Hello,

We rent teaching robots to colleges, and customers now ask for one that steers like a real car. We need a small Ackermann-steered robot car that runs ROS, about 1,000 a year. It lives indoors on hard floors, hits skirting boards and table legs at full speed, and gets packed away in a hurry.

Complete, it must fit a crate 320 mm long, 210 wide and 350 high, and weigh 3.2 kg at most. It carries 3 kg of students' equipment between the axles. With that load it should reach 1 m/s on the flat and climb a 1 in 15 ramp. It needs 12 mm of clearance underneath and must turn round between walls 1.1 m apart. A charge must last a two-hour lab at an average of 25 W.

Four units come from our stock:
- computer, 85 x 56 mm, M2.5 holes at 58 x 49
- 7 inch touch screen, 165 x 100 mm, M3 holes at 157 x 115
- depth camera, 165 x 40 x 30 mm, 0.29 kg
- lidar, 79 mm across and 39 high, M3 holes on a 42 mm square

Students stand behind the car and press the screen, up to 20 N at its top edge. They aim the camera by hand, at least 15 degrees up and 25 down, and it must stay put after a collision. The lidar should see all round. The car should hear spoken commands from any side and answer.

Our chargers give 12.6 V through a 5.5 x 2.5 mm plug. Our spare wheels fit a 12 mm hexagon with one M4 screw. A technician must be able to change the battery with hand tools, without dismantling the electronics.

Without the four stock units, we hope to pay under 200 dollars each.

Regards,
Equipment manager

# The design

I start with weight. I aim for a car of about 2.9 kg; with 3 kg of payload that is 5.9 kg, or 58 N. I take the payload midway between the axles, and the parts' masses put the car's own centre near there too, so each wheel stands on about 14.5 N. For knocks I allow nearly five times that, 70 N.

**Fitting it all into the crate**

The battery, two boards, lidar, camera, screen and microphones won't lie side by side in a 320 x 210 footprint that also holds four wheels. I stack them: a base plate and three decks on 50 mm posts. The battery on its pad is 43 mm high, which leaves 7 mm above it for leads. The computer gets the first deck, the control board and lidar the second, and the microphones, screen and camera the third.

The lidar would see best on top, but the microphone housing ends at x 93 (millimetres ahead of the rear axle) and the camera starts at x 162. That gap is 69 mm and the lidar needs 79. One storey lower it has 11 mm of headroom, but it looks out between posts.

The four plates have about 840 cm² of area. In 2 mm aluminium they weigh about 0.46 kg; in 2 mm steel, 1.3 kg, which would take the car past 3.2 kg. I use 6061-T6. The 3 kg load gives about 1,070 N mm at the slot ahead of it, where 62 mm of deck width is left: about 26 MPa. All three decks are one part with a shared hole pattern. The unused holes cost less than two more drawings and stock numbers.

**Driving without a differential**

At full lock the rear axle's middle runs on a radius of about 0.31 m, so the outer rear wheel must turn some 1.7 times as fast as the inner. A solid axle would scrub. One motor with a differential needs a gear case, half shafts and their bearings. Two gear motors, each carrying its wheel, need none of these, and the price aim settles it.

Each motor is 57 mm long, so two end to end with 2 mm between them set the 164 mm track. The shaft is 7 mm off the gearbox's centre, and I turn it downwards. The gearbox then ends 21 mm above the floor; on centre it would reach 14 mm and cut through the base plate.

On a 65 mm tyre, the rated 0.10 N m gives 3.1 N a wheel, 6.2 N for the pair. Rolling takes about 1.7 N at a coefficient of 0.03, and a 1 in 15 ramp adds 3.9 N. The motor bridges hold the current to 1.7 A each, or 0.27 N m, which is 16.6 N for the pair. An empty car weighs 28.4 N and I estimate its centre at 108 mm above the floor, so about 19 N lifts the front wheels, and that margin is thin. For half a second from rest they allow up to 0.44 N m each, to break away. That is 27 N, so an empty car may lift its front for a moment.

The wheel's load acts 18 mm beyond the gearbox nose, and the motor's own bushes carry it. That saves two bearing blocks and makes the motors wear parts. Two dowels set each motor bracket square, since four screws in clearance holes would not hold the wheels parallel.

**Steering that meets table legs**

Each front wheel turns on a knuckle held between the base plate and a cap on two pillars. A pivot held only from below would be simpler, but the wheel's middle is 26 mm outside the kingpin, and a 70 N knock would bend a single pin. With supports 29 mm apart, the knock becomes a pair of 63 N side forces. A flat brace joins the two sides at the top. The same knock puts about 180 N on the outer wheel bearing. One of 10 mm outside is usually rated at only about 170 N standing, so I take 11 mm ones, at about 280 N; the knuckle keeps 1.5 mm of wall round them.

The steering arms point inwards, so the inner wheel turns 28 degrees and the outer 22. Exact geometry would ask 20.6 of the outer, and I accept that small scrub.

If both front wheels slid instead of rolling, steering at a standstill would take 29 N x 0.8 x 26 mm = 0.60 N m. At full left lock the left arm's lever shrinks to 14 mm and the servo may need about 0.78 N m. It is rated at 0.65 and stalls at 2, so this is fine for a short pull. The servo lies on its side between the wheels, where its horn drives the right arm through a short link. Both links have M3 threads in their ball ends, with 2 mm of adjustment either way at each end.

The knuckle is moulded in glass-filled nylon. It is symmetrical about the axle's height, so turned over it fits the other side, and one tool makes 2,000 a year. Milled aluminium would be stronger, but it would cost machine time on every piece.

**Things that get hit, pressed and pulled**

The bumper is routed foam, reaching 32 mm ahead of the base plate and as far out as the tyres. If it ended 10 mm short of them, a table leg could strike a straight wheel directly. Stopping 5.9 kg from 1.2 m/s within 20 mm takes about 212 N. Two standoffs through the foam would press into it at about 1 MPa and might tear it, so I glue it to a 20 x 6 mm aluminium bar as wide as itself. Even a table leg 40 mm wide then presses at only about 0.27 MPa. Struck near its end, the bar bends to about 94 MPa. The blow also tips the bar back, which pulls each of its two screws with about 350 N, or the nearer one with up to 700 N in a blow near an end; even a class 4.8 M3 screw bears 1,560 N. The same two screws, from below, release bar and foam together.

The camera hangs on two bought friction hinges that hold 0.7 N m together. In that same stop, 0.32 kg at 25 mm above the pivot asks 0.29 N m, and its weight adds 0.06. A plain clamp screw would need a tool and would depend on whoever last tightened it.

The screen leans 15 degrees from level, toward someone standing behind. At 45 degrees a 20 N press on its top edge would push forward with 14 N, 313 mm above the floor, and tip an empty car over its front wheels. I hold it by its lower two ears only, on a bent carrier and one pedestal; a frame behind it would add parts over the microphones. At the holes in the carrier's ears, 20 N on a 107 mm lever gives about 83 MPa. The 10 mm wide strip between ears and pedestal is twisted by 1.2 N m a side, about 50 MPa in shear, and will spring. Pressed at a corner it also bends, which makes about 120 MPa together; 5052-H32 yields at about 160. At the pedestal's foot the moment is 2.4 N m, and its two screws are only 4 mm from the tipping edge, so each pulls about 305 N. The screws bear that too, but the deck will give, and its stress round the foot must be worked out before release.

A screen held like this is no handle, so the top deck has one of its own: an arch of 3 mm aluminium strip between screen and camera, 88 mm wide inside and high enough to keep fingers off the camera's lead. Lifting the car with its load takes 58 N and bends the deck to about 51 MPa; a snatch of three times that is still under the 240 MPa at which it yields. The handle stands about 50 mm ahead of the car's centre, so an empty car hangs 20 to 25 degrees tail down, and loose equipment comes off first.

**Making it at 1,000 a year**

Plates are laser-cut, with only the kingpin bores and dowel holes reamed. Brackets and the handle are cut and bent. The bumper's bar is sawn, drilled and tapped. Posts, hubs, axles and kingpins are turned. Rims, tyres, knuckles and the microphone housing repay moulds. All four wheels are the same, on the 12 mm hexagon. Motors, servo, bearings, ball ends, hinges and connectors are bought.

**Leads, assembly and service**

Most leads rise through one slot in each deck, 43 mm ahead of the rear axle and edged with rubber in the lower two. The screen's leads go round the tail, since the microphone cup covers that slot in the top deck. The battery feeds a 7.5 A fuse for the car and a 3 A fuse for the charge socket.

Assembly goes upwards: servo, knuckles and motors on the base, then caps and links, bumper and battery, then each deck with its units and plugs. Wheels go on near the end. Motors and servo unscrew from below. The battery comes out sideways, but its rear edge lies 4.5 mm behind the front of the rear tyre, so one rear wheel must come off first.

**Check against the brief**

The model that follows has neither faster gearing nor a mast for the lidar; both wait for the buyer's word.

- Crate: met, at 288 x 190 x 265 mm with the wheels straight. At full lock the front tyres span about 208 mm, which only just fits.
- Mass: 2.9 kg by estimate; to be weighed.
- 3 kg payload: met for the deck's strength; the life of the motors' bushes under it is to be tested. The free room on the first deck starts about 58 mm ahead of the rear axle, so a long load sits nearer the front. Centred at 115 mm, it bends the deck to about 32 MPa, puts about 19 N on each front wheel and makes the steering heavier: about 1.0 N m at the servo, half its stall.
- Speed: met on paper for most of a charge. With the payload it is about 1.18 m/s at the motors' rated 12 V and 1.08 m/s at the pack's nominal 11.1 V; below about 10.3 V, near the end of a charge, it falls under 1 m/s. Faster gearing would eat most of the ramp's margin, so I must ask the buyer whether that will do.
- Ramp: met on paper, 5.6 N needed against 6.2 N rated, and 16.6 N allowed for a short climb.
- Clearance: 14.3 mm under the kingpin heads on round tyres, which leaves 2.3 mm for their squash under load; to be tested.
- Turning: met, about 0.94 m across, taken at the bumper's corner.
- Two hours: met on paper with a new pack; 11.1 V x 5.2 Ah is 58 Wh, or 2.3 hours at 25 W. It must be replaced once 13% of that is lost.
- Collisions: not yet met at full lock; otherwise to be tested. With the wheels straight, the bumper covers the tyres' full width. At full lock a tyre still stands out by about 10 mm, so a table leg can strike it directly, perhaps harder than the 70 N I allow; the outer front bearing reaches its static rating at about 107 N. A full stop could put 212 N on the tyre, so bearings and knuckles must be strengthened before release. The foam is only 27 mm thick at its ends and may bottom out there; they can grow 15 mm forward. Nothing shields the pedestal in reverse, so the speed backwards must be limited.
- Screen at 20 N: met on paper for an empty car's footing; the deck's stress is still to be worked out and the springiness tested. The press pushes forward with 5.2 N, 264 mm above the floor, and down with 19.3 N. About 13.5 N then stays on the rear wheels, so the car doesn't tip, and they need a grip of only 0.38 not to slide. The controller must hold them still by their encoders while the screen is in use; its software isn't shown yet. Holding them takes 0.084 N m from each motor, under the rated 0.10; without it the car would roll away. The user sheet must say to lift the car by its handle, never by the screen.
- Camera: travel met, 20 degrees up and 30 down; holding after a collision to be tested.
- Lidar all round: missed in part. Each front post hides about 5 degrees, and the rear posts, the rising leads and the tallest parts of the control board hide more. The scan software must mask these sectors. A full view needs a mast above the screen, which makes the car tip more easily, so I must ask the buyer whether the blind sectors will do.
- Voice from any side, and answers: six microphones in a ring and a speaker; to be tested, as the screen lies only 28 mm above the ring's rear edge.
- Charger: met for an angled plug; a straight one has only 48 mm of height under the next deck and is to be tried.
- Wheel fittings: met, with a 12 mm hexagon and an M4 thread on all four hubs.
- Stock units: hole patterns met for computer, screen and lidar; the camera's two M3 holes, 30 mm apart, are assumed and need the buyer's drawing.
- ROS: not in the model; its drivers must be set up and tried.
- Battery change: possible with hand tools once one rear wheel is off; peeling the pack from its pad with 7 mm of headroom, only 3 mm of it below the leads and under 2 mm below their cable tie's head, is to be tested.
- Price: not costed; quotes must be gathered before release. The shared deck, knuckle and wheel, the wheels carried by the motors and the lack of suspension serve it. Without suspension, a wheel can lift on an uneven floor.

design.py (build123d, millimetres) builds the pieces and their assembly, and ends with product, the parts list, where each made piece names the folder of its shop programs. Its other words: bodies: what moves as one, the first standing still; joins: how the copies of a body hold; joints: a tree, each at 0 in the pose drawn; stops: copies that meet at the end of a range; loops: pins that close a linkage; couples: gears, screws, belts and cables; rolls: how it runs on the floor; cables: drawn only; order: each copy with the way it comes from, and how far; show: about six seconds of the product at work; along: threaded on before the wire is fixed; in_place: wound, tied or threaded where it sits; carries: the load of its use; yearly: how many are made in a year; spec: the ratings, loads, sizes and flows of such a product; drives: what moves each axis; tools: tool points with their payload; unit: two parts of one bought reducer or screw. Part 1 of 3:

FILE: design.py
"""Ackermann-steered ROS teaching car, tall build. x forward, y to the left, origin under the rear axle."""

import math

from build123d import *


UP = (Align.CENTER, Align.CENTER, Align.MIN)
DOWN = (Align.CENTER, Align.CENTER, Align.MAX)
SIDES = (-1, 1)  # right, left
DRAFT = 1

# Fasteners
M25_CLEAR, M3_CLEAR, M4_CLEAR = 2.7, 3.2, 4.3
M25_CUT, M3_CUT = 2.9, 3.4  # ISO 273 medium, for laser-cut holes
CLINCH_HOLE, INSERT_HOLE = 4.2, 4  # for M3 clinch nuts and heat-set inserts
LEAD_IN, WASHER_T = 0.3, 0.5
PITCH = {2.5: 0.45, 3: 0.5, 4: 0.7}
PAN_HEAD = {2.2: (4.2, 1.8), 2.5: (5, 2.1), 2.9: (5.5, 2.4), 3: (5.6, 2.4), 4: (8, 3.1)}  # diameter, height
DRILL_POINT = 0.3  # height of a 118 degree point, in diameters

# Chassis
WHEELBASE, TRACK = 144, 164
PLATE, BASE_Z, TAIL_X = 2, 19, -32.5
POST_D, POST_L = 6, 50
STUD_L, POST_TAP, POST_DRILL = 16, 10, 12
RELIEF_D, RELIEF_L = 2.3, 1  # thread relief behind an M3 thread
DECK_Z = [BASE_Z + (POST_L + PLATE) * k for k in (1, 2, 3)]
TOP_Z = DECK_Z[2]
REAR_POST, FRONT_POST = (-27.5, 48), (181, 32)

# Wheels, about their own middle with z outward
TYRE_R, TYRE_HALF, TREAD_DEPTH, TREAD_PITCHES, TYRE_WALL = 32.5, 13, 1, 22, 1.9
CROWN_FLAT, CROWN_DROP = 6.3, 1.4
AXLE_Z = TYRE_R
RIM_R, RIM_BORE_R, RIM_LIP_R, RIM_HALF = 24.6, 23, 25.8, 12.5
BEAD = (8.3, 11.3)  # groove for the tyre's bead
SPOKES, SPOKE_W = 10, 3
SPOKE_CROWN = ((5.5, 4), (14, 10), (23.5, 12.3))  # the arc of a spoke's face
SPOKE_BACK = ((8, -1), (23.5, 4))  # rear edge of a spoke, inside hub and barrel
RIM_HUB_R, HUB_FACE_R, BARREL_R, RIM_STEP_Z = 8.5, 6, 22.2, 10.5
HEX_AF, SEAT_Z, HUB_FACE_Z, HUB_BACK_Z = 12, 2, 5, -3  # RC wheel seat, 12 mm hexagon
INSERT_OD, INSERT_ID, INSERT_W = 58, 50, 14
TREAD_HOOK = [(-4.05, -1.6), (-4.05, 4.7), (-3.1, 5.7), (2.2, 5.7), (3.9, 3.4), (3.9, 2.6), (-0.45, 2), (-0.45, -1.1)]
TREAD_SIPE = [(-2.7, 0.2), (-2.7, 4.4), (1.6, 4.4), (1.6, 3.5), (-1.8, 3.5), (-1.8, 0.2)]
TREAD_SHOULDER = [(-4.05, 14), (-4.05, 8.1), (-2.8, 6.8), (2.6, 6.8), (4.05, 8.1), (4.05, 14), (2.5, 14), (2.5, 8.6), (-2.5, 8.6), (-2.5, 14)]
TREAD_TONGUE = (3.2, 9.5)  # width, inner end
HUB_L, HUB_HEX_L, HUB_D, HUB_BORE_L = 18, 7, 11.8, 11.5
HUB_Y = TRACK / 2 + SEAT_Z - HUB_L
SET_SCREW_Z = (3, 7.5)
WHEEL_WASHER_T = 0.8

# Rear drive: 37 mm spur gear motor, M3 on a 31 circle, 6 mm D shaft
MOTOR_Y, MOTOR_OFFSET, MOTOR_RATIO = 58, 7, 30
GEARBOX_D, GEARBOX_L, CAN_D, CAN_L, CAP_L = 37, 22, 33.5, 23, 12
MOTOR_BOSS_D, MOTOR_BOSS_L, MOTOR_RING_R = 12, 6, 15.5
SHAFT_D, SHAFT_L, SHAFT_FLAT = 6, 19, 2.5
MOTOR_HOLES = [(MOTOR_RING_R * math.cos(math.radians(a)), MOTOR_OFFSET + MOTOR_RING_R * math.sin(math.radians(a))) for a in (30, 150, 210, 330)]
ENCODER_PLUG_Z, ENCODER_MOUTH = -6.5, 15.5
MOTOR_BRACKET_W, MOTOR_FOOT_L, MOTOR_BEND_R, MOTOR_BOSS_HOLE = 40, 30, 1.6, 12.4
MOTOR_WINDOW = (19, 26, 4.6)  # clears the gearbox: width, reach along the foot, height
MOTOR_FOOT_HOLES = [(x, y) for x in (-15, 15) for y in (11, 24)]
MOTOR_DOWEL_HOLES = [(x, 17.5) for x in (-15, 15)]  # set the rear wheels parallel
DOWEL_D, DOWEL_L, DOWEL_PRESS, DOWEL_CLEAR = 2, 6, 0.02, 2.1

# Steering
KINGPIN_Y, PILLAR_Y, PILLAR_PITCH, PILLAR_L, PILLAR_TAP = 56, 41, 11, 25, 8
BRACE_Z, BRACE_W, BRACE_END_W, CAP_EDGE = BASE_Z + PILLAR_L, 12, 8, 4.5
CAP_Z = BRACE_Z + PLATE
KINGPIN_D, KINGPIN_PLAY, KINGPIN_PILOT, END_PLAY = 4, 0.06, 3.6, 0.2
KINGPIN_SHOULDER, KINGPIN_THREAD = PLATE + 2 * END_PLAY, 6
KINGPIN_HEAD_D, KINGPIN_HEAD_H, KINGPIN_KEY, KINGPIN_SOCKET = 7, 2.5, 2.5, 1.5
KNUCKLE_HALF = (CAP_Z - BASE_Z) / 2 - END_PLAY
KNUCKLE_D, KNUCKLE_BOSS_D, KNUCKLE_IN, KNUCKLE_OUT = 14, 8.5, 6.5, 9.2  # leaves the axle 0.3 of end float
KNUCKLE_BORE, KNUCKLE_PIN_L, BEARING_PRESS = 8.6, 7, 0.06
ARM_BACK, ARM_IN, ARM_KNEE, ARM_W, ARM_T, ARM_ROOT_R = 23, 9, 14, 8, 4, 1.2
BEARING_ID, BEARING_OD, BEARING_W, BEARING_PITCH_D, BEARING_BALL_D = 5, 11, 4, 8, 2  # MR115ZZ
AXLE_PLAY, AXLE_L, AXLE_HEAD_D, AXLE_HEAD_H = 0.01, 27.5, 6.5, 1.5
AXLE_KEY, AXLE_SOCKET = 2.5, 1.5  # hexagon socket, its flats square to the cross hole
HUB_NOSE_L, CROSS_PIN_D, CROSS_PIN_L, CROSS_PIN_Z = 0.5, 2, 10, 6
AXLE_Y = KINGPIN_Y - KNUCKLE_IN
BALL_D, BALL_H, BALL_END_L, ROD_D = 6.8, 6, 18, 3
BALL_END_TAP, ROD_THREAD = 10, 13  # each end sets toe or centre by 2 either way
TIE_ROD_L, DRAG_ROD_L = 74, 40
SERVO_RANGE = (-29.2, 23.4)  # turns the inner wheel through 28 degrees, the outer through 22

# Standard-size servo: ears 49.5 x 10, spline 5.9 with 25 teeth
SERVO_X, SERVO_Y, SERVO_Z = 152, 10.1, 31.5  # the output's axis, at the underside of the ears
SERVO_L, SERVO_W, SERVO_UP, SERVO_DOWN = 40.4, 20, 10, 26.7
SERVO_EARS, SERVO_EAR_T, SERVO_HOLES = 54.5, 2.5, (49.5, 10)
SPLINE_D, SPLINE_ROOT, SPLINE_TEETH, SPLINE_Z, SPLINE_L, SPLINE_PLAY = 5.9, 5.4, 25, 12, 3.5, 0.02
SERVO_BRACKET_W, SERVO_BRACKET_H, SERVO_FOOT_L, SERVO_FOOT_HOLES = 8.5, 22, 22, (9.5, 17)
SERVO_BRACKET_T, SERVO_BEND_R = 3, 2.4
HORN_R, HORN_HUB_D, HORN_TIP_D, HORN_H, HORN_T, HORN_RECESS_D = 23, 12, 8, 7, 3.5, 7.6
HORN_FACE_X = SERVO_X - SPLINE_Z - HORN_H
ARM_BALL_Z = (ARM_T + BALL_H) / 2
TIE_BALLS = [Vector(WHEELBASE - ARM_BACK, s * (KINGPIN_Y - ARM_IN), AXLE_Z - ARM_BALL_Z) for s in SIDES]
DRAG_BALLS = [TIE_BALLS[0] + (0, 0, 2 * ARM_BALL_Z), Vector(HORN_FACE_X - BALL_H / 2, SERVO_Y, SERVO_Z + HORN_R)]

# Bumper and battery
BUMPER_T, BUMPER_HALF, BUMPER_BOLT = 20, TRACK / 2 + TYRE_HALF, (199, 34)  # as wide as the tyres
BUMPER_BACK_T, BUMPER_TAP = 6, 7  # flat bar behind the foam, centred on its bolts
BUMPER_OUTLINE = [(BUMPER_BOLT[0] + BUMPER_BACK_T / 2, BUMPER_HALF, 0), (229, BUMPER_HALF, 5), (244.5, 43, 20), (244.5, 16, 10), (242, 8, 10)]
BUMPER_WINDOW = [(212.8, 21, 2.1), (229.2, 21, 2.1), (221, 57, 2.1)]  # corners rounded for the cutter
BUMPER_HOLE, BUMPER_MIDDLE_HOLE, BUMPER_HOLE_D = (221, 65), (207, 0), 4
BATTERY_X, BATTERY = 60, (64, 75, 41)
BATTERY_PAD = (50, 60, 2)  # hook and loop under the pack
BATTERY_Z = BASE_Z + BATTERY_PAD[2]
STRAP_X, STRAP_W, STRAP_T = 51, 20, 1.2
STRAP_SLOT, STRAP_SLOT_Y = (25, 8, 3), 40.5
BATTERY_SOCKET = (22, 29)  # across and up on the front face
POLE_PITCH, POLE_D, POLE_REACH = 5, 2, 10  # XT30 contacts
CUP_D, CUP_L, SHEATH_L = 3.6, 2, 6  # their solder cups, and the sheath over them
FUSE_BOX_AT, FUSE_BOX, FUSE_BOX_HOLES, FUSE_Y = (102, -3), (18, 26, 14), 20, (-6, 2)
FUSE, FUSE_BLADE, FUSE_BLADE_PITCH = (10.9, 3.6, 8.8), (2.8, 0.8, 7.5), 8.1  # ISO 8820-3 mini blade

# Boards: Raspberry Pi pattern, 85 x 56 with M2.5 holes 58 x 49
BOARD_W, BOARD_L, BOARD_T, BOARD_HOLES, BOARD_EDGE, SPACER_L = 56, 85, 1.6, (49, 58), 3.5, 12
COMPUTER_AT, CONTROL_AT = (-20.5, -41), (-20.5, -47.5)  # the rear right hole, which is each board's origin; a full-size USB plug clears the rear post
BOARD_PATTERN = [(x, y) for x in (0, BOARD_HOLES[0]) for y in (0, BOARD_HOLES[1])]
SINK_H, SINK_FINS, SINK_SEAT = 12, 13, 9
USB_STACK, USB_STACK_X, USB_PORT_Z, USB_FACE_Y = (13.4, 17, 15.8), (5.5, 23.5), (5.3, 13.8), 83.5
POWER_IN_Y, VIDEO_Y, FRONT_FACE_X = 7.7, 22.5, 53.5
MOTOR_SOCKET_X, MOTOR_SOCKET_Y = -6.5, (11.5, 28.9, 46.3, 72)
POWER_OUT_Y, SERIAL_Y, LIDAR_SOCKET_Y = 67, 41.5, 12.5
SERVO_HEADER_AT, TERMINAL_AT, HEADER_AT, TRIMMER_AT = (49.5, 50.5), (35, 77.5), (22, 0.5), (42, 1)
DISPLAY_AT, RADIO_AT, MODULE_H = (43, 29), (8, 65), 11  # their pin rows, and height over the board
PIN_PITCH, PIN_W, PIN_TIP, XH_PITCH = 2.54, 0.64, 1.8, 2.5
DISPLAY, DISPLAY_MID = (27, 27, 1.2), -11.5

# Lidar and microphone array
LIDAR_X, LIDAR_D, LIDAR_H, LIDAR_BASE_H, LIDAR_HOLES = 123, 79, 39, 20, 42
LIDAR_PLUG_Z = 7
MIC_X, MIC_R, CUP_H, LID_H, MIC_WALL = 41, 52, 22, 7, 2.2
MIC_TONGUE, LID_PLAY = (0.9, 1.5), 0.45  # width and height; play a side
MIC_PORTS, MIC_PORT_R, MIC_PORT_D = 6, 34, 1.6
MICROPHONE, BOOT = (3.76, 4.72, 1.25), (5.4, 6.4, 2.5)  # MP45DT02 and its silicone boot
DUCT_D, BOOT_SQUEEZE = 5, 0.25  # a duct under each port presses on the boot
LID_SLOTS, LID_SLOT_R, LID_SLOT = 18, 42.5, (7.5, 2)
LID_RINGS = (38, 49.5)
TOWER_R, TOWER_H, TOWER_SEAT, TOWER_D, TOWER_WELL = 34, 19.5, 2.5, 9.4, 5.8
TOWERS = [(TOWER_R * math.cos(math.radians(a)), TOWER_R * math.sin(math.radians(a))) for a in (90, 210, 330)]
CUP_BOSSES, CUP_BOSS_H = [(x, y) for x in (-38, 38) for y in (-8, 8)], 9
VOICE_AT, VOICE_BOARD, VOICE_Z = (0, -30), (36, 36), 10
VOICE_HOLES = [(VOICE_AT[0] + x, VOICE_AT[1] + y) for x in (-15, 15) for y in (-11, 15)]
SERVICE_PORT, SERVICE_PORT_Z = (9.4, 3.6), 8.4
SERVICE_SHELL, SERVICE_FACE_Y = (8.9, 3.2, 8), -51.8  # USB-C socket, its mouth flush with the cup's outside
VENTS, VENT_D, VENT_Z, VENT_PITCH = 5, 1.8, 4.5, 4.2
SPEAKER_AT, SPEAKER_D, SPEAKER_H, SPEAKER_SEAT_Z = (-22, 22), 28, 8, 4.5  # closed at the back, and facing down
SOUND_SLOTS, SOUND_SLOT, SOUND_PITCH, SOUND_HOLE_D = 3, (9, 1.8), 3.6, 12  # in the cup's floor, over a hole in the deck
CUP_CABLE_AT, CUP_CABLE_D = (5.5, 7), 9
RING_BOARD_OD, RING_BOARD_ID, RING_SOCKET_Y = 94, 40, -24.5
PILOT_29, PILOT_22, BOSS_29, BOSS_22, PILOT_DEPTH, ROOT_R = 2.3, 1.7, 6.4, 5, 6, 0.6  # for thread-forming screws

# Camera on two friction hinges
CAMERA_X, CAMERA_Z, CAMERA = 182, 189.5, (40, 165, 30)
CAMERA_CABLE_Z, CAMERA_SCREW = 10.5, (4, 15)
PIVOT_X, PIVOT_H, TILT = 200, 5, (-20, 30)  # looking further up, the camera's back would meet the deck
FOOT_X, FOOT_W, FOOT_T, FOOT_EYE_W, FOOT_BARREL_R, FOOT_BOLT_X = 175, 9, 3, 3, 4.5, 192
HINGE_PIN_D, HINGE_DISCS, HINGE_DISC_T, HINGE_NUT = 4, 4, 1, (7, 3)
LEAF_W, LEAF_T, LEAF_END_Y, LEAF_HOLE_Y = 8, 3.5, 7, (11, 19)
TILT_T, TILT_HALF, TILT_BACK, APRON_L = 1.5, 24, 23, 9
NOSE_X = 205
APRON_R, APRON_BEND = NOSE_X - PIVOT_X, 90 - TILT[1]  # at the lowest aim the apron stands upright, flat against the deck's nose
TILT_TOP = CAMERA_Z - TOP_Z - PIVOT_H
HEEL_Z = (-TILT_BACK * math.sin(math.radians(TILT[0])) - PIVOT_H) / math.cos(math.radians(TILT[0]))  # at the highest the rear flange stands on the deck

# Screen on its pedestal: 7 inch HDMI panel, ears 157 x 115
PEDESTAL_X, PEDESTAL_W, PEDESTAL_H, PEDESTAL_T, PEDESTAL_FOOT = -43.5, 30, 49, 10, (19, 10)
PEDESTAL_FOOT_HOLE, PEDESTAL_TOP_Y, PEDESTAL_TAP, PEDESTAL_EDGE_R = (-28.5, 9), (-11.5, 0, 11.5), 7, 1
SCREEN_W, SCREEN_H, SCREEN_T, GLASS_T, SCREEN_TILT = 165, 100, 6, 1, 15  # steeper, a hard touch would tip or slide an empty car
SCREEN_VIEW, SCREEN_VIEW_AT = (154, 86), (-2, 53.5)
SCREEN_HOLE_X, SCREEN_HOLE_Y, SCREEN_EAR_W = 78.5, (-9.5, 105.5), 8
SCREEN_SOCKET_Y = (88, 67, 54.5)  # video, touch, spare power
CARRIER_T, CARRIER_R, CARRIER_EDGE_R = 3, 3, 2
CARRIER_CORNER, CARRIER_EAR_W, CARRIER_EAR_L, CARRIER_HOLE = 13.5, 12, 14, 6.5
CARRIER_Z = TOP_Z + PEDESTAL_H

# Carrying handle across the top deck
HANDLE_BOLT, HANDLE_H, HANDLE_W, HANDLE_T, HANDLE_R = (124, 34), 65, 14, 3, 3
HANDLE_IN, HANDLE_TOE = 44, 28  # inner face of a leg, and end of its foot, from the middle

# Plugs: tongue (width, height, length) and grip (width, height, length)
PLUGS = {
    "USB-A": ((12, 4.5, 9), (16, 8, 10)),
    "USB-C": ((8.3, 2.5, 6), (11.5, 6, 10)),
    "Micro USB": ((6.9, 1.8, 5), (10, 6, 10)),
    "HDMI": ((13.9, 4.4, 8), (18, 8, 10)),
    "Micro HDMI": ((5.9, 2.3, 5), (10.5, 6, 10)),
    "XH": ((15.4, 4.2, 6), (16.6, 5, 1.8)),
    "PA": ((12.6, 3.4, 4.5), (13.8, 4.5, 2.4)),
    "GH": ((6, 3, 4), (7, 4, 2)),
    "XT30": ((8.6, 4, 6), (10.2, 5.2, 6)),
}
BOOT_L, GRIP_MID, PLUG_PINCH = 3, 6, 0.04
USB_D, VIDEO_D, POWER_D, FLAT_D = 2.6, 3, 2, 1.3  # leads

# Plate outlines as (x, y, corner radius) of the left half, and their cut-outs
DECK_OUTLINE = [(TAIL_X, 53.5, 4), (78, 53.5, 20), (120, 41, 20), (NOSE_X, 41, 16)]
DECK_SLOTS = [(-11, 0, 26, 13, 90), (3, -37, 24, 12, 0), (3, 37, 24, 12, 0), (106, 0, 28, 13, 90), (168, 0, 28, 13, 90)]
RISER, GROMMET_WALL, GROMMET_LIP, GROMMET_T = (43, 5.5, 39, 16, 90), 1, 1.5, 0.8  # cable way through the decks
TIE_AT, TIE_SPAN, TIE_W, TIE_T = (74, 16.5), 12, 2.5, 1  # holds the supply leads to the lowest deck
CHARGE_AT, CHARGE_D, CHARGE_RIM, SPARE_D = (115, 33), 8.2, 1.5, 3
DECK_SPARE = [(-23, 28), (-27, 19), (28, 22), (28, 30), (35, 26), (32, 45), (52, 45), (68, 45), (66, 31), (77, 34), (83, 34), (86, 28), (80, 21), (85, 18), (84, 4), (90, 12), (90, 44), (96, 42), (97, 34), (114, 19), (119, 13), (131, 32), (141, 35), (155, 35), (152, 28), (155, 20), (160, 14), (157, 5), (146, 6), (186, 21), (201, 22), (200, 14)]
DECK_SINGLE = [(141, 0, 3.2), (189, 0, 3.2), (198, 0, 5), (-18.5, -34.5, 7), (-15, -49, 4.2), (-15, 49, 4.2), (-18.5, 35, 4.2)]
BASE_OUTLINE = [(TAIL_X, 53, 3), (-25, 53, 2), (-21, 60, 2), (68, 60, 15), (115, 42, 10), (130, 42, 3), (140, 62, 4), (148, 62, 4), (158, 43, 3), (212, 43, 8)]
BASE_SPARE = [(26, 49), (84, 47), (92, 44), (104, 33), (124, 25), (124, 35), (204, 12), (-8, 15)]


def mirrored(*points):
    """Each point on the right and on the left."""
    return [(x, s * y) for x, y in points for s in SIDES]


def above(points, z):
    return [Pos(x, y, z) for x, y in points]


def below(points, z):
    return [Location((x, y, z), (180, 0, 0)) for x, y in points]


POSTS = mirrored(REAR_POST, FRONT_POST)
PILLARS = mirrored(*[(WHEELBASE + k * PILLAR_PITCH / 2, PILLAR_Y) for k in (-1, 1)])
KINGPINS = mirrored((WHEELBASE, KINGPIN_Y))
MOTOR_FEET = [(x, s * (MOTOR_Y + PLATE - y)) for s in SIDES for x, y in MOTOR_FOOT_HOLES]
MOTOR_DOWELS = [(x, s * (MOTOR_Y + PLATE - y)) for s in SIDES for x, y in MOTOR_DOWEL_HOLES]
FUSE_BOX_FEET = [(FUSE_BOX_AT[0], FUSE_BOX_AT[1] + s * FUSE_BOX_HOLES / 2) for s in SIDES]
SERVO_FEET = mirrored(*[(SERVO_X + x, SERVO_HOLES[0] / 2) for x in SERVO_FOOT_HOLES])
LIDAR_FEET = mirrored(*[(LIDAR_X + k * LIDAR_HOLES / 2, LIDAR_HOLES / 2) for k in (-1, 1)])
CUP_FEET = [(MIC_X + x, y) for x, y in CUP_BOSSES]
FOOT_BOLTS = mirrored((FOOT_BOLT_X, FRONT_POST[1]))
COMPUTER_FEET, CONTROL_FEET = ([(at[0] + x, at[1] + y) for x, y in BOARD_PATTERN] for at in (COMPUTER_AT, CONTROL_AT))


# Sketches that several pieces share


def rounded(corners):
    """A polygon from (x, y, corner radius)."""
    with BuildSketch(mode=Mode.PRIVATE) as outline:
        Polygon(*[c[:2] for c in corners], align=None)
        for x, y, radius in corners:
            if radius:
                fillet(outline.vertices().sort_by_distance((x, y, 0))[0], radius)
    face = outline.sketch.face()
    return face if face.normal_at().Z > 0 else -face


def symmetric(half):
    return rounded([(x, -y, r) for x, y, r in half] + half[::-1])


def angle_section(foot, height, t, radius):
    """A sheet bent square, with its outer corner at the origin."""
    return rounded([(0, 0, radius + t), (foot, 0, 0), (foot, t, 0), (t, t, radius), (t, height, 0), (0, height, 0)])


def turned(*points):
    """A half section (r, z) in the XZ plane."""
    return Plane.XZ * rounded([(*p, 0)[:3] for p in points])


def blind_hole(d, mouth, depth, drill_depth):
    """Half section of a tapped hole that runs down from z = mouth, with the drill's point."""
    core = d - PITCH[d]
    return turned((0, mouth), (d / 2, mouth), (d / 2, mouth - depth), (core / 2, mouth - depth), (core / 2, mouth - drill_depth), (0, mouth - drill_depth - DRILL_POINT * core))


def key_socket(flats, depth):
    """A hexagon broached down from z = 0 into a drilled pilot."""
    floor = -depth - 0.3
    with BuildPart(mode=Mode.PRIVATE) as socket:
        revolve(turned((0, 0), (flats / 2 - 0.01, 0), (flats / 2 - 0.01, floor), (0, floor - DRILL_POINT * flats)), Axis.Z)
        with BuildSketch():
            RegularPolygon(flats / 2, 6, major_radius=False)
        extrude(amount=-depth)
    return socket.part


def taper(height):
    return height * math.tan(math.radians(DRAFT))


def mouth(at, out, boot=(0, 0, 1)):
    """Where a plug sits: z points out of the socket, y the way its cable leaves."""
    return Plane(at, Vector(boot).cross(Vector(out)), out).location


def spline_points(grow=0.0):
    """The servo's serration."""
    step = math.pi / SPLINE_TEETH
    return [(((SPLINE_ROOT if k % 2 else SPLINE_D) / 2 + grow) * math.cos(k * step), ((SPLINE_ROOT if k % 2 else SPLINE_D) / 2 + grow) * math.sin(k * step)) for k in range(2 * SPLINE_TEETH)]


# Frame


def make_base_plate(reamed=True):
    with BuildPart() as plate:
        with BuildSketch():
            add(symmetric(BASE_OUTLINE))
            with Locations(*POSTS, *PILLARS, *MOTOR_FEET, *SERVO_FEET, *FUSE_BOX_FEET, *mirrored(BUMPER_BOLT, *BASE_SPARE)):
                Circle(M3_CUT / 2, mode=Mode.SUBTRACT)
            with Locations(*KINGPINS):
                Circle(KINGPIN_PILOT / 2, mode=Mode.SUBTRACT)
            with Locations(*mirrored((STRAP_X, STRAP_SLOT_Y))):
                RectangleRounded(*STRAP_SLOT, mode=Mode.SUBTRACT)
        extrude(amount=PLATE)
        if reamed:
            with Locations(*below(KINGPINS, 0)):
                CounterSinkHole(KINGPIN_D / 2, KINGPIN_D / 2 + LEAD_IN, counter_sink_angle=90)
            with Locations(*above(MOTOR_DOWELS, PLATE)):
                Hole((DOWEL_D - DOWEL_PRESS) / 2)
    return plate.part


def make_deck():
    with BuildPart() as deck:
        with BuildSketch():
            add(symmetric(DECK_OUTLINE))
            for x, y, length, width, turn in (*DECK_SLOTS, RISER):
                with Locations((x, y)):
                    SlotOverall(length, width, rotation=turn, mode=Mode.SUBTRACT)
            with Locations(*POSTS, *LIDAR_FEET, *CUP_FEET, *FOOT_BOLTS, *mirrored(PEDESTAL_FOOT_HOLE, HANDLE_BOLT)):
                Circle(M3_CUT / 2, mode=Mode.SUBTRACT)
            with Locations(*COMPUTER_FEET, *CONTROL_FEET):
                Circle(M25_CUT / 2, mode=Mode.SUBTRACT)
            with Locations(TIE_AT):
                with GridLocations(0, TIE_SPAN, 1, 2):
                    Circle(SPARE_D / 2, mode=Mode.SUBTRACT)
            taken = [*COMPUTER_FEET, *CONTROL_FEET, *CUP_FEET]
            with Locations(*[p for p in mirrored(*DECK_SPARE) if min(math.dist(p, q) for q in taken) > 5]):
                Circle(SPARE_D / 2, mode=Mode.SUBTRACT)  # spare holes for accessories
            for x, y, d in (*DECK_SINGLE, (*CHARGE_AT, CHARGE_D), (MIC_X + SPEAKER_AT[0], SPEAKER_AT[1], SOUND_HOLE_D)):
                with Locations((x, y)):
                    Circle(d / 2, mode=Mode.SUBTRACT)
        extrude(amount=PLATE)
    return deck.part


def make_post():
    r = POST_D / 2
    with BuildPart() as post:
        revolve(turned((0, 0), (r - 0.2, 0), (r, 0.2), (r, POST_L - 0.2), (r - 0.2, POST_L), (0, POST_L)), Axis.Z)
        tapping = blind_hole(3, POST_L, POST_TAP, POST_DRILL)
        for section in (tapping, tapping.mirror(Plane.XY.offset(POST_L / 2))):
            revolve(section, Axis.Z, mode=Mode.SUBTRACT)
    return post.part


def make_bumper():
    with BuildPart() as bumper:
        with BuildSketch():
            add(symmetric(BUMPER_OUTLINE))
            for s in SIDES:
                add(rounded([(x, s * y, r) for x, y, r in BUMPER_WINDOW]), mode=Mode.SUBTRACT)
            with Locations(*mirrored(BUMPER_HOLE), BUMPER_MIDDLE_HOLE):
                Circle(BUMPER_HOLE_D / 2, mode=Mode.SUBTRACT)
        extrude(amount=BUMPER_T)
    return bumper.part


def make_bumper_back():
    """About the middle of its sole."""
    with BuildPart(mode=Mode.PRIVATE) as tapping:
        revolve(blind_hole(3, 0, BUMPER_TAP, BUMPER_TAP + 1), Axis.Z)
    with BuildPart() as back:
        Box(BUMPER_BACK_T, 2 * BUMPER_HALF, BUMPER_T, align=UP)
        with Locations(*below(mirrored((0, BUMPER_BOLT[1])), 0)):
            add(tapping.part, mode=Mode.SUBTRACT)
    return back.part


def make_handle():
    """A strip bent to an arch, with its feet turned in."""
    t, r, leg = HANDLE_T, HANDLE_R, HANDLE_IN
    half = [(HANDLE_H - t, leg, r), (t, leg, r), (t, HANDLE_TOE, 0), (0, HANDLE_TOE, 0), (0, leg + t, r + t), (HANDLE_H, leg + t, r + t)]
    with BuildPart() as handle:
        extrude(Plane.ZY * symmetric(half), HANDLE_W / 2, both=True)
        with Locations(*mirrored((0, HANDLE_BOLT[1]))):
            Cylinder(M3_CUT / 2, t, align=UP, mode=Mode.SUBTRACT)
    return handle.part


# Wheels


def make_rim():
    root, tip = SPOKE_BACK
    rib = BEAD[0] - 1.2
    seats = [(RIM_LIP_R, RIM_HALF), (RIM_LIP_R, BEAD[1]), (RIM_R, BEAD[1]), (RIM_R, BEAD[0]), (RIM_R + 1, BEAD[0]), (RIM_R + 1, rib), (RIM_R, rib)]
    with BuildPart(mode=Mode.PRIVATE) as spoke:
        with BuildSketch(Plane.XZ):
            with BuildLine():
                ThreePointArc(*SPOKE_CROWN)
                Polyline(SPOKE_CROWN[2], tip, root, (root[0], SEAT_Z + 0.5), (SPOKE_CROWN[0][0], SEAT_Z + 0.5), SPOKE_CROWN[0])
            make_face()
        revolve(axis=Axis.Z)
        with BuildSketch(Plane.YZ):
            Polygon((-SPOKE_W / 2 - 0.3, HUB_BACK_Z), (SPOKE_W / 2 + 0.3, HUB_BACK_Z), (SPOKE_W / 2, TYRE_HALF), (-SPOKE_W / 2, TYRE_HALF), align=None)
        extrude(amount=RIM_R, mode=Mode.INTERSECT)
    with BuildPart() as rim:
        bore = [(RIM_BORE_R, RIM_HALF), (RIM_BORE_R - 0.05, RIM_STEP_Z), (BARREL_R + 0.15, RIM_STEP_Z - 0.2), (BARREL_R, tip[1] - 0.8), (RIM_BORE_R - 0.1, -RIM_HALF)]
        revolve(turned(*bore, *[(r, -z) for r, z in seats], *seats[::-1]), Axis.Z)
        boss = [(RIM_HUB_R - 0.1, HUB_BACK_Z), (RIM_HUB_R, root[1] - 0.2), (RIM_HUB_R - 0.2, SEAT_Z + 1), (HUB_FACE_R, HUB_FACE_Z)]
        revolve(turned((M4_CLEAR / 2, HUB_BACK_Z), *boss, (M4_CLEAR / 2, HUB_FACE_Z)), Axis.Z)
        with PolarLocations(0, SPOKES, 90):
            add(spoke.part)
        with BuildSketch(Plane.XY.offset(SEAT_Z)):
            RegularPolygon(HEX_AF / 2 + 0.03, 6, major_radius=False)
        with BuildSketch(Plane.XY.offset(HUB_BACK_Z)):
            RegularPolygon(HEX_AF / 2 + 0.09, 6, major_radius=False)
        loft(ruled=True, mode=Mode.SUBTRACT)
    return rim.part


def crown(radius, half, floor):
    """Half section under a tread that is flat in the middle and falls to its shoulders."""
    with BuildSketch(Plane.XZ, mode=Mode.PRIVATE) as section:
        with BuildLine():
            Line((radius, -CROWN_FLAT), (radius, CROWN_FLAT))
            for s in SIDES:
                TangentArc((radius, s * CROWN_FLAT), (radius - CROWN_DROP, s * half), tangent=(0, s))
            Polyline((radius - CROWN_DROP, half), (floor, half), (floor, -half), (radius - CROWN_DROP, -half))
        make_face()
    return section.sketch


def tyre_room():
    # Half section of the hollow between the beads
    inner = TYRE_R - TREAD_DEPTH - TYRE_WALL
    half = [(RIM_R - 1, BEAD[0]), (RIM_R + 1.6, BEAD[0]), (RIM_R + 2.6, TYRE_HALF - 2.2), (inner - 0.8, TYRE_HALF - 2.2), (inner, CROWN_FLAT)]
    return turned(*[(r, -z) for r, z in half], *half[::-1])


def make_tyre():
    carcass_r = TYRE_R - TREAD_DEPTH
    inner = carcass_r - TYRE_WALL
    with BuildPart(mode=Mode.PRIVATE) as band:
        revolve(crown(TYRE_R, TYRE_HALF - 0.4, inner), Axis.Z)
    with BuildPart(mode=Mode.PRIVATE) as blocks:
        with BuildSketch(Plane.YZ.offset(inner + 0.1)):
            with PolarLocations(0, 2):
                add(rounded([(*p, 0) for p in TREAD_HOOK]))
                add(rounded([(*p, 0) for p in TREAD_SIPE]), mode=Mode.SUBTRACT)
                add(rounded([(*p, 0) for p in TREAD_SHOULDER]))
                with Locations((0, TREAD_TONGUE[1])):
                    Rectangle(TREAD_TONGUE[0], 5, align=(Align.CENTER, Align.MIN))
        extrude(amount=4)
        add(band.part, mode=Mode.INTERSECT)
    with BuildPart() as tyre:
        revolve(crown(carcass_r, TYRE_HALF, RIM_R), Axis.Z)
        revolve(tyre_room(), Axis.Z, mode=Mode.SUBTRACT)
        for s in SIDES:  # room for the rim's lips
            revolve(turned((RIM_R - 1, s * BEAD[1]), (RIM_LIP_R + 0.05, s * BEAD[1]), (RIM_LIP_R + 0.05, s * RIM_HALF), (RIM_LIP_R + 2, s * (TYRE_HALF + 0.2)), (RIM_R - 1, s * (TYRE_HALF + 0.2))), Axis.Z, mode=Mode.SUBTRACT)
        with PolarLocations(0, TREAD_PITCHES, 180 / TREAD_PITCHES):
            add(blocks.part, clean=False)
    return tyre.part


def make_tyre_insert():
    with BuildPart() as insert:
        Cylinder(INSERT_OD / 2, INSERT_W)
        Hole(INSERT_ID / 2)
    return insert.part


def hub(bore, nose):
    """A 12 mm hexagon on a round sleeve, reamed for its shaft and tapped M4 for the wheel screw."""
    r, neck, pilot, corner = HUB_D / 2, HUB_L - HUB_HEX_L, bore / 2 - 0.1, HEX_AF / 2 + 1
    start = [(bore / 2 + 0.3, -nose), (AXLE_HEAD_D / 2, -nose), (AXLE_HEAD_D / 2, 0)] if nose else [(bore / 2 + 0.3, 0)]
    floor = HUB_BORE_L + 0.6
    with BuildPart(mode=Mode.PRIVATE) as body:
        with BuildSketch(Plane.XY.offset(-nose)):
            RegularPolygon(HEX_AF / 2, 6, major_radius=False)
        extrude(amount=HUB_L + nose)
        outside = [*start, (r - 0.3, 0), (r, 0.3), (r, neck), (corner, neck), (corner, HUB_L - 1), (corner - 1, HUB_L)]
        inside = [(2, HUB_L), (2, floor + (pilot - 2) * 2 * DRILL_POINT), (pilot, floor), (pilot, HUB_BORE_L), (bore / 2, HUB_BORE_L), (bore / 2, 0.3 - nose)]
        revolve(turned(*outside, *inside), Axis.Z, mode=Mode.INTERSECT)
    return body.part


def make_rear_coupling():
    with BuildPart() as coupling:
        add(hub(SHAFT_D, 0))
        with BuildSketch(Plane.XZ):
            with Locations(*[(0, z) for z in SET_SCREW_Z]):
                Circle(1.5)
        extrude(amount=-HUB_D, mode=Mode.SUBTRACT)
    return coupling.part


def make_front_hub():
    with BuildPart() as front:
        add(hub(BEARING_ID, HUB_NOSE_L))
        with Locations(Plane.XZ * Pos(0, CROSS_PIN_Z)):
            Cylinder(CROSS_PIN_D / 2, 2 * HUB_D, mode=Mode.SUBTRACT)
    return front.part


def make_stub_axle():
    r, head = (BEARING_ID - AXLE_PLAY) / 2, AXLE_HEAD_D / 2
    with BuildPart() as axle:
        revolve(turned((0, -AXLE_HEAD_H), (head - 0.3, -AXLE_HEAD_H), (head, 0.3 - AXLE_HEAD_H), (head, 0), (r, 0), (r, AXLE_L - 0.4), (r - 0.4, AXLE_L), (0, AXLE_L)), Axis.Z)
        with Locations(Plane.XZ * Pos(0, HUB_Y + CROSS_PIN_Z - AXLE_Y)):
            Cylinder(CROSS_PIN_D / 2, 2 * BEARING_ID, mode=Mode.SUBTRACT)
        with Locations(*below([(0, 0)], -AXLE_HEAD_H)):
            add(key_socket(AXLE_KEY, AXLE_SOCKET), mode=Mode.SUBTRACT)
    return axle.part


# Rear drive


def make_motor_bracket():
    shaft_z = AXLE_Z - BASE_Z
    centre, r = shaft_z + MOTOR_OFFSET, MOTOR_BRACKET_W / 2
    with BuildPart() as bracket:
        extrude(Plane.YZ * angle_section(MOTOR_FOOT_L, centre + r, PLATE, MOTOR_BEND_R), r, both=True)
        with BuildSketch(Plane.XZ):
            Rectangle(MOTOR_BRACKET_W, centre, align=(Align.CENTER, Align.MIN))
            with Locations((0, centre)):
                Circle(r)
            with Locations((0, shaft_z)):
                Circle(MOTOR_BOSS_HOLE / 2, mode=Mode.SUBTRACT)
                with Locations(*MOTOR_HOLES):
                    Circle(M3_CUT / 2, mode=Mode.SUBTRACT)
        extrude(amount=-MOTOR_FOOT_L, mode=Mode.INTERSECT)
        Box(*MOTOR_WINDOW, align=(Align.CENTER, Align.MIN, Align.MIN), mode=Mode.SUBTRACT)
        with Locations(*MOTOR_FOOT_HOLES):
            Cylinder(CLINCH_HOLE / 2, PLATE, align=UP, mode=Mode.SUBTRACT)
        with Locations(*MOTOR_DOWEL_HOLES):
            Cylinder(DOWEL_CLEAR / 2, PLATE, align=UP, mode=Mode.SUBTRACT)
    return bracket.part


def make_motor_case():
    back, box, can = -GEARBOX_L - CAN_L, GEARBOX_D / 2, CAN_D / 2
    with BuildPart(mode=Mode.PRIVATE) as shell:
        outside = [(box, 0, 0.3), (box, -GEARBOX_L, 0.6), (can, -GEARBOX_L), (can, back), (1.05, back)]
        inside = [(1.05, back + 3), (11.5, back + 3), (11.5, -GEARBOX_L - 1), (1.05, -GEARBOX_L - 1), (1.05, 3 - GEARBOX_L), (box - 1, 3 - GEARBOX_L), (box - 1, -4), (0, -4), (0, 0)]
        revolve(turned(*outside, *inside), Axis.Z)
        with Locations((0, 0, back)):
            with PolarLocations(can, 2):
                Box(1.6, 4, 4, align=UP, mode=Mode.SUBTRACT)  # crimps of the end bell
    with BuildPart() as case:
        with Locations((0, MOTOR_OFFSET)):
            add(shell.part)
        Cylinder(MOTOR_BOSS_D / 2, MOTOR_BOSS_L, align=UP)
        Cylinder(SHAFT_D / 2 + 0.02, 2 * MOTOR_BOSS_L, mode=Mode.SUBTRACT)
        with Locations(*MOTOR_HOLES):
            Cylinder(1.5, 4, align=DOWN, mode=Mode.SUBTRACT)
    return case.part


def make_motor_output():
    r = SHAFT_D / 2 - 0.01
    with BuildPart() as output:
        revolve(turned((0, -18.9), (r, -18.9), (r, -18.4), (4.3, -18.4), (4.3, -14), (r, -14), (r, -7.1), (10, -7.1), (10, -4.1), (r, -4.1), (r, SHAFT_L - 0.5), (r - 0.5, SHAFT_L), (0, SHAFT_L)), Axis.Z)
        with Locations((0, SHAFT_FLAT, MOTOR_BOSS_L + 1)):
            Box(SHAFT_D, 1, SHAFT_L, align=(Align.CENTER, Align.MIN, Align.MIN), mode=Mode.SUBTRACT)
    return output.part


def make_motor_rotor():
    # From the end bell at z = 0: encoder magnet, commutator, armature and pinion
    with BuildPart() as rotor:
        revolve(turned((0, -7), (6, -7), (6, -4.5), (1, -4.5), (1, 3.1), (3, 3.1), (3, 7), (11, 7), (11, 21), (2, 21), (2, 21.9), (1, 21.9), (1, 26.5), (2.5, 26.5), (2.5, 31), (0, 31)), Axis.Z)
        with Locations((0, 0, 14)):
            with PolarLocations(8.5, 3):
                Box(6, 2, 14, mode=Mode.SUBTRACT)
    return rotor.part


def make_encoder_board():
    with BuildPart() as board:
        Cylinder(CAN_D / 2 - 1.6, BOARD_T, align=DOWN)
        Hole(3)
        with Locations((0, 0, -BOARD_T)):
            with PolarLocations(8, 2, 135, 180):
                Box(1.6, 4, 5, align=DOWN)  # Hall sensors
            with Locations((ENCODER_MOUTH - 3, 0)):
                Box(6, 14, 7.2, align=DOWN)
        with Locations(encoder_mouth()):
            Box(*PLUGS["PA"][0], align=DOWN, mode=Mode.SUBTRACT)
    return board.part


def encoder_mouth():
    return Plane((ENCODER_MOUTH, 0, ENCODER_PLUG_Z), (0, 1, 0), (1, 0, 0)).location


def make_encoder_cap():
    r = CAN_D / 2 + 0.25
    with BuildPart() as cap:
        revolve(turned((0, -CAP_L), (r, -CAP_L, 0.8), (r, 0), (r - 1.4, 0), (r - 1.4, 1.4 - CAP_L), (0, 1.4 - CAP_L)), Axis.Z)
        with Locations((r - 2, 0)):
            Box(8, 15, 9.4, align=DOWN, mode=Mode.SUBTRACT)
    return cap.part


# Steering


def make_knuckle():
    """The right knuckle, with y inboard; turned over, it is the left one. Each bearing is shut in between its shoulder and the axle's head or the hub."""
    r, seat = KNUCKLE_D / 2, (BEARING_OD - BEARING_PRESS) / 2
    with BuildPart() as knuckle:
        with Locations(Plane.XZ.offset(-KNUCKLE_IN)):
            Cylinder(r, KNUCKLE_IN + KNUCKLE_OUT, align=UP)
        with BuildSketch():
            Circle(KNUCKLE_BOSS_D / 2 + taper(KNUCKLE_HALF))
        extrude(amount=KNUCKLE_HALF, both=True, taper=DRAFT)
        with BuildSketch():
            SlotCenterPoint((-ARM_KNEE / 2, 0), (-ARM_KNEE, 0), ARM_W)
            SlotCenterPoint((-(ARM_KNEE + ARM_BACK) / 2, ARM_IN / 2), (-ARM_BACK, ARM_IN), ARM_W)
            with Locations((-ARM_BACK, ARM_IN)):
                Circle(ARM_W / 2 + 0.5)
                Circle(M3_CLEAR / 2, mode=Mode.SUBTRACT)
        extrude(amount=ARM_T / 2, both=True)
        fillet([e for e in knuckle.edges(Select.NEW) if e.geom_type == GeomType.LINE and abs(e.center().Z) > ARM_T / 2 - 0.01], ARM_ROOT_R)
        half = [(0, KNUCKLE_IN), (seat + 0.3, KNUCKLE_IN), (seat, KNUCKLE_IN - 0.3), (seat, KNUCKLE_IN - BEARING_W), (KNUCKLE_BORE / 2, KNUCKLE_IN - BEARING_W)]
        other = [(KNUCKLE_BORE / 2 - 0.1, BEARING_W - KNUCKLE_OUT), (seat, BEARING_W - KNUCKLE_OUT), (seat, 0.3 - KNUCKLE_OUT), (seat + 0.3, -KNUCKLE_OUT), (0, -KNUCKLE_OUT)]
        revolve(rounded([(*p, 0) for p in half + other]), Axis.Y, mode=Mode.SUBTRACT)
        for s in SIDES:
            with Locations(Plane((0, 0, s * KNUCKLE_HALF), z_dir=(0, 0, s))):
                Cylinder(INSERT_HOLE / 2, KNUCKLE_PIN_L, align=DOWN, mode=Mode.SUBTRACT)
    return knuckle.part


def make_kingpin():
    r, head, top = (KINGPIN_D - KINGPIN_PLAY) / 2, KINGPIN_HEAD_D / 2, KINGPIN_SHOULDER + KINGPIN_HEAD_H
    with BuildPart() as pin:
        thread = [(0, -KINGPIN_THREAD), (1.1, -KINGPIN_THREAD), (1.5, 0.4 - KINGPIN_THREAD), (1.5, -RELIEF_L), (RELIEF_D / 2, -RELIEF_L), (RELIEF_D / 2, 0)]
        revolve(turned(*thread, (r, 0), (r, KINGPIN_SHOULDER), (head, KINGPIN_SHOULDER), (head, top - 0.4), (head - 0.4, top), (0, top)), Axis.Z)
        with Locations((0, 0, top)):
            add(key_socket(KINGPIN_KEY, KINGPIN_SOCKET), mode=Mode.SUBTRACT)
    return pin.part


def make_knuckle_cap(reamed=True):
    reach = KINGPIN_Y - PILLAR_Y
    with BuildPart() as cap:
        with BuildSketch():
            Polygon((0, 0), (PILLAR_PITCH / 2, reach), (-PILLAR_PITCH / 2, reach), align=None)
            offset(amount=CAP_EDGE)
            Circle(KINGPIN_PILOT / 2, mode=Mode.SUBTRACT)
            with Locations((0, reach)):
                with GridLocations(PILLAR_PITCH, 0, 2, 1):
                    Circle(M3_CUT / 2, mode=Mode.SUBTRACT)
        extrude(amount=PLATE)
        if reamed:
            with Locations((0, 0, PLATE)):
                CounterSinkHole(KINGPIN_D / 2, KINGPIN_D / 2 + LEAD_IN, counter_sink_angle=90)
    return cap.part


def make_cross_brace():
    with BuildPart() as brace:
        with BuildSketch():
            Rectangle(BRACE_W, 2 * PILLAR_Y)
            with Locations(*mirrored((0, PILLAR_Y))):
                SlotCenterToCenter(PILLAR_PITCH, BRACE_END_W)
            with GridLocations(PILLAR_PITCH, 2 * PILLAR_Y, 2, 2):
                Circle(M3_CUT / 2, mode=Mode.SUBTRACT)
        extrude(amount=PLATE)
    return brace.part


def make_servo_bracket():
    with BuildPart() as bracket:
        extrude(Plane.XZ * angle_section(SERVO_FOOT_L, SERVO_BRACKET_H, SERVO_BRACKET_T, SERVO_BEND_R), SERVO_BRACKET_W / 2, both=True)
        with Locations(*[(x, 0) for x in SERVO_FOOT_HOLES]):
            Cylinder(1.5, SERVO_BRACKET_T, align=UP, mode=Mode.SUBTRACT)
        with Locations(Plane.YZ * Pos(0, SERVO_Z - BASE_Z)):
            with GridLocations(0, SERVO_HOLES[1], 1, 2):
                Cylinder(1.5, SERVO_BRACKET_T, align=UP, mode=Mode.SUBTRACT)
    return bracket.part


def horn_outline():
    lean = math.asin((HORN_HUB_D - HORN_TIP_D) / 2 / HORN_R)
    hub_side, tip_side = (Vector(x + d / 2 * math.sin(lean), d / 2 * math.cos(lean)) for x, d in ((0, HORN_HUB_D), (HORN_R, HORN_TIP_D)))
    with BuildSketch(mode=Mode.PRIVATE) as outline:
        with BuildLine():
            ThreePointArc(hub_side, (-HORN_HUB_D / 2, 0), (hub_side.X, -hub_side.Y))
            Line((hub_side.X, -hub_side.Y), (tip_side.X, -tip_side.Y))
            ThreePointArc((tip_side.X, -tip_side.Y), (HORN_R + HORN_TIP_D / 2, 0), tip_side)
            Line(tip_side, hub_side)
        make_face()
    return outline.sketch


def make_horn():
    with BuildPart() as horn:
        Cylinder(HORN_HUB_D / 2, HORN_H - HORN_T, align=UP)
        extrude(Plane.XY.offset(HORN_H - HORN_T) * horn_outline(), HORN_T, dir=(0, 0, 1))
        with BuildSketch():
            Polygon(*spline_points(SPLINE_PLAY), align=None)
        extrude(amount=HORN_H, mode=Mode.SUBTRACT)
        with Locations((0, 0, SPLINE_L)):
            Cylinder(HORN_RECESS_D / 2, HORN_H, align=UP, mode=Mode.SUBTRACT)
        with Locations((HORN_R, 0, HORN_H)):
            Hole(M3_CLEAR / 2)
    return horn.part


def rod(length):
    with BuildPart() as wire:
        Cylinder(ROD_D / 2, length)
        chamfer(wire.edges().filter_by(GeomType.CIRCLE), LEAD_IN)
    return wire.part


def make_tie_rod():
    return rod(TIE_ROD_L)


def make_drag_rod():
    return rod(DRAG_ROD_L)


def make_ball_end():
    with BuildPart() as end:
        Cylinder(4.5, 2.8)
        revolve(rounded([(4, 0, 0), (BALL_END_L, 0, 0), (BALL_END_L, 2.75, 0), (8, 2.75, 0), (4, 1.3, 0)]), Axis.X)
        Sphere(BALL_D / 2 + 0.03, mode=Mode.SUBTRACT)
        with Locations(Plane.YZ.offset(BALL_END_L)):
            Cylinder(ROD_D / 2, BALL_END_TAP, align=DOWN, mode=Mode.SUBTRACT)
    return end.part


def make_pivot_ball():
    with BuildPart() as ball:
        Sphere(BALL_D / 2)
        Cylinder(2.1, BALL_H)
        Cylinder(BALL_D, BALL_H, mode=Mode.INTERSECT)
        Hole(1.52)
    return ball.part

def make_servo_case():
    with BuildPart() as case:
        with Locations((-SERVO_Y, 0, -SERVO_DOWN)):
            Box(SERVO_L, SERVO_W, SERVO_UP + SERVO_DOWN, align=UP)
        fillet(case.edges().filter_by(Axis.Z), 1)
        for z in (4.8, -17.5):  # seams between lid, middle and floor
            with BuildSketch(Plane.XY.offset(z)):
                with Locations((-SERVO_Y, 0)):
                    Rectangle(SERVO_L + 1, SERVO_W + 1)
                    Rectangle(SERVO_L - 0.5, SERVO_W - 0.5, mode=Mode.SUBTRACT)
            extrude(amount=0.25, mode=Mode.SUBTRACT)
        with BuildSketch():
            with Locations((-SERVO_Y, 0)):
                RectangleRounded(SERVO_EARS, SERVO_W, 1.6)
                with GridLocations(*SERVO_HOLES, 2, 2):
                    Circle(2.2, mode=Mode.SUBTRACT)
        extrude(amount=SERVO_EAR_T)
        with Locations((0, 0, SERVO_UP)):
            Cylinder(6.5, 1.6, align=UP)
            with Locations((-8, 0)):
                Cylinder(5, 1.6, align=UP)
        with Locations((0, 0, SERVO_UP - 3)):
            Cylinder(4.05, 5, align=UP, mode=Mode.SUBTRACT)
    return case.part


def make_servo_output():
    with BuildPart() as output:
        with Locations((0, 0, SPLINE_Z)):
            Cylinder(4, SPLINE_Z - SERVO_UP + 2.9, align=DOWN)
        with BuildSketch(Plane.XY.offset(SPLINE_Z)):
            Polygon(*spline_points(), align=None)
        extrude(amount=SPLINE_L - 0.2)
        with Locations((0, 0, SPLINE_Z + SPLINE_L)):
            Hole(1.5, 7)
    return output.part


# Supply

BATTERY_MOUTH = mouth((BATTERY[0] / 2, *BATTERY_SOCKET), (1, 0, 0))


def make_battery():
    with BuildPart() as pack:
        Box(*BATTERY, align=UP)
        fillet(pack.edges(), 3)
        with Locations(BATTERY_MOUTH):
            Box(*PLUGS["XT30"][0], align=DOWN, mode=Mode.SUBTRACT)
            with GridLocations(POLE_PITCH, 0, 2, 1):
                Cylinder(POLE_D / 2, POLE_REACH, align=DOWN, mode=Mode.SUBTRACT)
    return pack.part


def make_battery_plug():
    grip = PLUGS["XT30"][1]
    with BuildPart() as plug:
        add(make_plug("XT30"))
        with Locations((0, 0, grip[2])):
            Box(*grip[:2], SHEATH_L, align=UP)
            with GridLocations(POLE_PITCH, 0, 2, 1):
                Cylinder(CUP_D / 2, SHEATH_L, align=UP, mode=Mode.SUBTRACT)
        with GridLocations(POLE_PITCH, 0, 2, 1):
            Cylinder(POLE_D / 2, 2 * POLE_REACH, mode=Mode.SUBTRACT)
    return plug.part


def make_battery_contact():
    """A pin with its solder cup, which lies deep in the plug's sheath."""
    back, r = PLUGS["XT30"][1][2], POLE_D / 2
    with BuildPart() as contact:
        revolve(turned((0, 0.5 - POLE_REACH), (r, 0.5 - POLE_REACH, 0.5), (r, back), (CUP_D / 2, back), (CUP_D / 2, back + CUP_L), (0, back + CUP_L)), Axis.Z)
    return contact.part


def make_battery_pad():
    with BuildPart() as pad:
        Box(*BATTERY_PAD, align=UP)
    return pad.part


def make_battery_strap():
    high = PLATE + BATTERY_PAD[2] + BATTERY[2]
    with BuildPart() as strap:
        with BuildSketch(Plane.YZ):
            with Locations((0, high / 2 - PLATE)):
                RectangleRounded(BATTERY[1] + 2 * STRAP_T, high + 2 * STRAP_T, 3 + STRAP_T)
                RectangleRounded(BATTERY[1], high, 3, mode=Mode.SUBTRACT)
        extrude(amount=STRAP_W / 2, both=True)
    return strap.part


def make_fuse_box():
    """One feed and two fused ways. It stands just ahead of the pack, and is its front stop."""
    with BuildPart() as box:
        Box(*FUSE_BOX, align=UP)
        fillet(box.edges().filter_by(Axis.Z), 1.5)
        with Locations(*[(0, y, FUSE_BOX[2]) for y in FUSE_Y]):
            with GridLocations(FUSE_BLADE_PITCH, 0, 2, 1):
                Box(FUSE_BLADE[0], FUSE_BLADE[1] - PLUG_PINCH, FUSE_BLADE[2] + 0.5, align=DOWN, mode=Mode.SUBTRACT)
        with GridLocations(0, FUSE_BOX_HOLES, 1, 2):
            Cylinder(1.5, 7, align=UP, mode=Mode.SUBTRACT)
    return box.part


def make_fuse():
    with BuildPart() as fuse:
        Box(*FUSE, align=UP)
        with GridLocations(FUSE_BLADE_PITCH, 0, 2, 1):
            Box(*FUSE_BLADE, align=DOWN)
    return fuse.part


def make_charge_socket():
    with BuildPart() as socket:
        revolve(turned((0, -13), (3.25, -13), (3.25, -8), (4, -8), (4, 0), (5, 0), (5, CHARGE_RIM, 0.5), (2.85, CHARGE_RIM), (2.85, -8), (1.25, -8), (1.25, 0), (0, 0)), Axis.Z)
    return socket.part


def make_socket_cap():
    """Its stem is pushed into the charge socket's mouth, round the pin."""
    with BuildPart() as cap:
        revolve(turned((0, 0), (1.6, 0), (1.6, -4), (2.6, -4), (2.95, -3.4), (2.95, 0), (5.5, 0), (5.5, 2.5, 1.5), (0, 2.5)), Axis.Z)
        with BuildSketch():
            SlotCenterPoint((-4, 0), (-8, 0), 4)  # tab to pull it by
        extrude(amount=1.2)
    return cap.part


def make_grommet():
    length, width = RISER[2:4]
    with BuildPart() as grommet:
        with BuildSketch(Plane.XY.offset(-PLATE - GROMMET_T)):
            SlotOverall(length + 2 * GROMMET_LIP, width + 2 * GROMMET_LIP)
            SlotOverall(length - 2 * GROMMET_WALL, width - 2 * GROMMET_WALL, mode=Mode.SUBTRACT)
        extrude(amount=PLATE + 2 * GROMMET_T)
        with BuildSketch():
            SlotOverall(2 * length, 2 * width)
            SlotOverall(length, width, mode=Mode.SUBTRACT)
        extrude(amount=-PLATE, mode=Mode.SUBTRACT)
    return grommet.part


def make_cable_tie():
    """Through two holes of the deck, and round the leads beneath it."""
    high = PLATE + POWER_D
    with BuildPart() as tie:
        with BuildSketch(Plane.YZ * Pos(0, -high / 2)):
            RectangleRounded(TIE_SPAN + TIE_T, high + 2 * TIE_T, 0.3 + TIE_T)
            RectangleRounded(TIE_SPAN - TIE_T, high, 0.3, mode=Mode.SUBTRACT)
        extrude(amount=TIE_W / 2, both=True)
        with Locations((0, TIE_SPAN / 2 + 1.8, -PLATE - 0.2)):
            Box(4.7, 3.6, 5, align=DOWN)
    return tie.part


# Computer, about its rear right hole


def board_outline():
    with BuildSketch(mode=Mode.PRIVATE) as outline:
        with Locations((-BOARD_EDGE, -BOARD_EDGE)):
            RectangleRounded(BOARD_W, BOARD_L, 3, align=Align.MIN)
        with Locations(*BOARD_PATTERN):
            Circle(M25_CLEAR / 2, mode=Mode.SUBTRACT)
    return outline.sketch


USB_MOUTHS = [mouth((x, USB_FACE_Y, z), (0, 1, 0), (0, 0, s)) for z, s in zip(USB_PORT_Z, SIDES) for x in USB_STACK_X]
POWER_IN_MOUTH, VIDEO_MOUTH = (mouth((FRONT_FACE_X, y, BOARD_T + 1.6), (1, 0, 0)) for y in (POWER_IN_Y, VIDEO_Y))


def make_computer_board():
    with BuildPart() as board:
        extrude(board_outline(), BOARD_T)
        with Locations((26, 28, BOARD_T), (26, 46, BOARD_T)):
            Box(15, 14, 2.4, align=UP)  # processor and memory
        with Locations((24.5, 3, 0)):
            Box(13, 14, 1.6, align=DOWN)  # memory card
        with Locations((0, BOARD_HOLES[1] / 2)):
            with GridLocations(PIN_PITCH, PIN_PITCH, 2, 20):
                Box(PIN_W, PIN_W, PIN_TIP, align=DOWN)  # tails of the header's pins
    return board.part


def make_computer_ports():
    """The sockets' shells, which share one ground strip."""
    with BuildPart() as ports:
        with Locations(*[(x, USB_FACE_Y - USB_STACK[1] / 2, BOARD_T) for x in USB_STACK_X]):
            Box(*USB_STACK, align=UP)
        with Locations((42.3, USB_FACE_Y - 10.5, BOARD_T)):
            Box(16, 21, 13.5, align=UP)  # network
        with Locations((24, USB_FACE_Y - 8, BOARD_T)):
            Box(40, 3, 0.3, align=UP)
        with Locations(mouth((42.3, USB_FACE_Y, 8), (0, 1, 0))):
            Box(11.8, 8, 14, align=DOWN, mode=Mode.SUBTRACT)
        with Locations(*USB_MOUTHS):
            Box(*PLUGS["USB-A"][0], align=DOWN, mode=Mode.SUBTRACT)
        with BuildSketch(Plane.YZ.offset(USB_STACK_X[0] - USB_STACK[0] / 2)):
            with Locations(*[(USB_FACE_Y - 5, z) for z in USB_PORT_Z]):
                Rectangle(7, 3.2)
                with Locations((-0.5, 0)):
                    Rectangle(6, 2, mode=Mode.SUBTRACT)  # lanced spring tabs
        extrude(amount=0.3, mode=Mode.SUBTRACT)
    return ports.part


def make_socket(kind, wall):
    """A socket's shell behind its mouth."""
    w, h, length = PLUGS[kind][0]
    with BuildPart() as shell:
        Box(w + 2 * wall, h + 2 * wall, length + 1.2, align=DOWN)
        Box(w, h, length, align=DOWN, mode=Mode.SUBTRACT)
    return shell.part
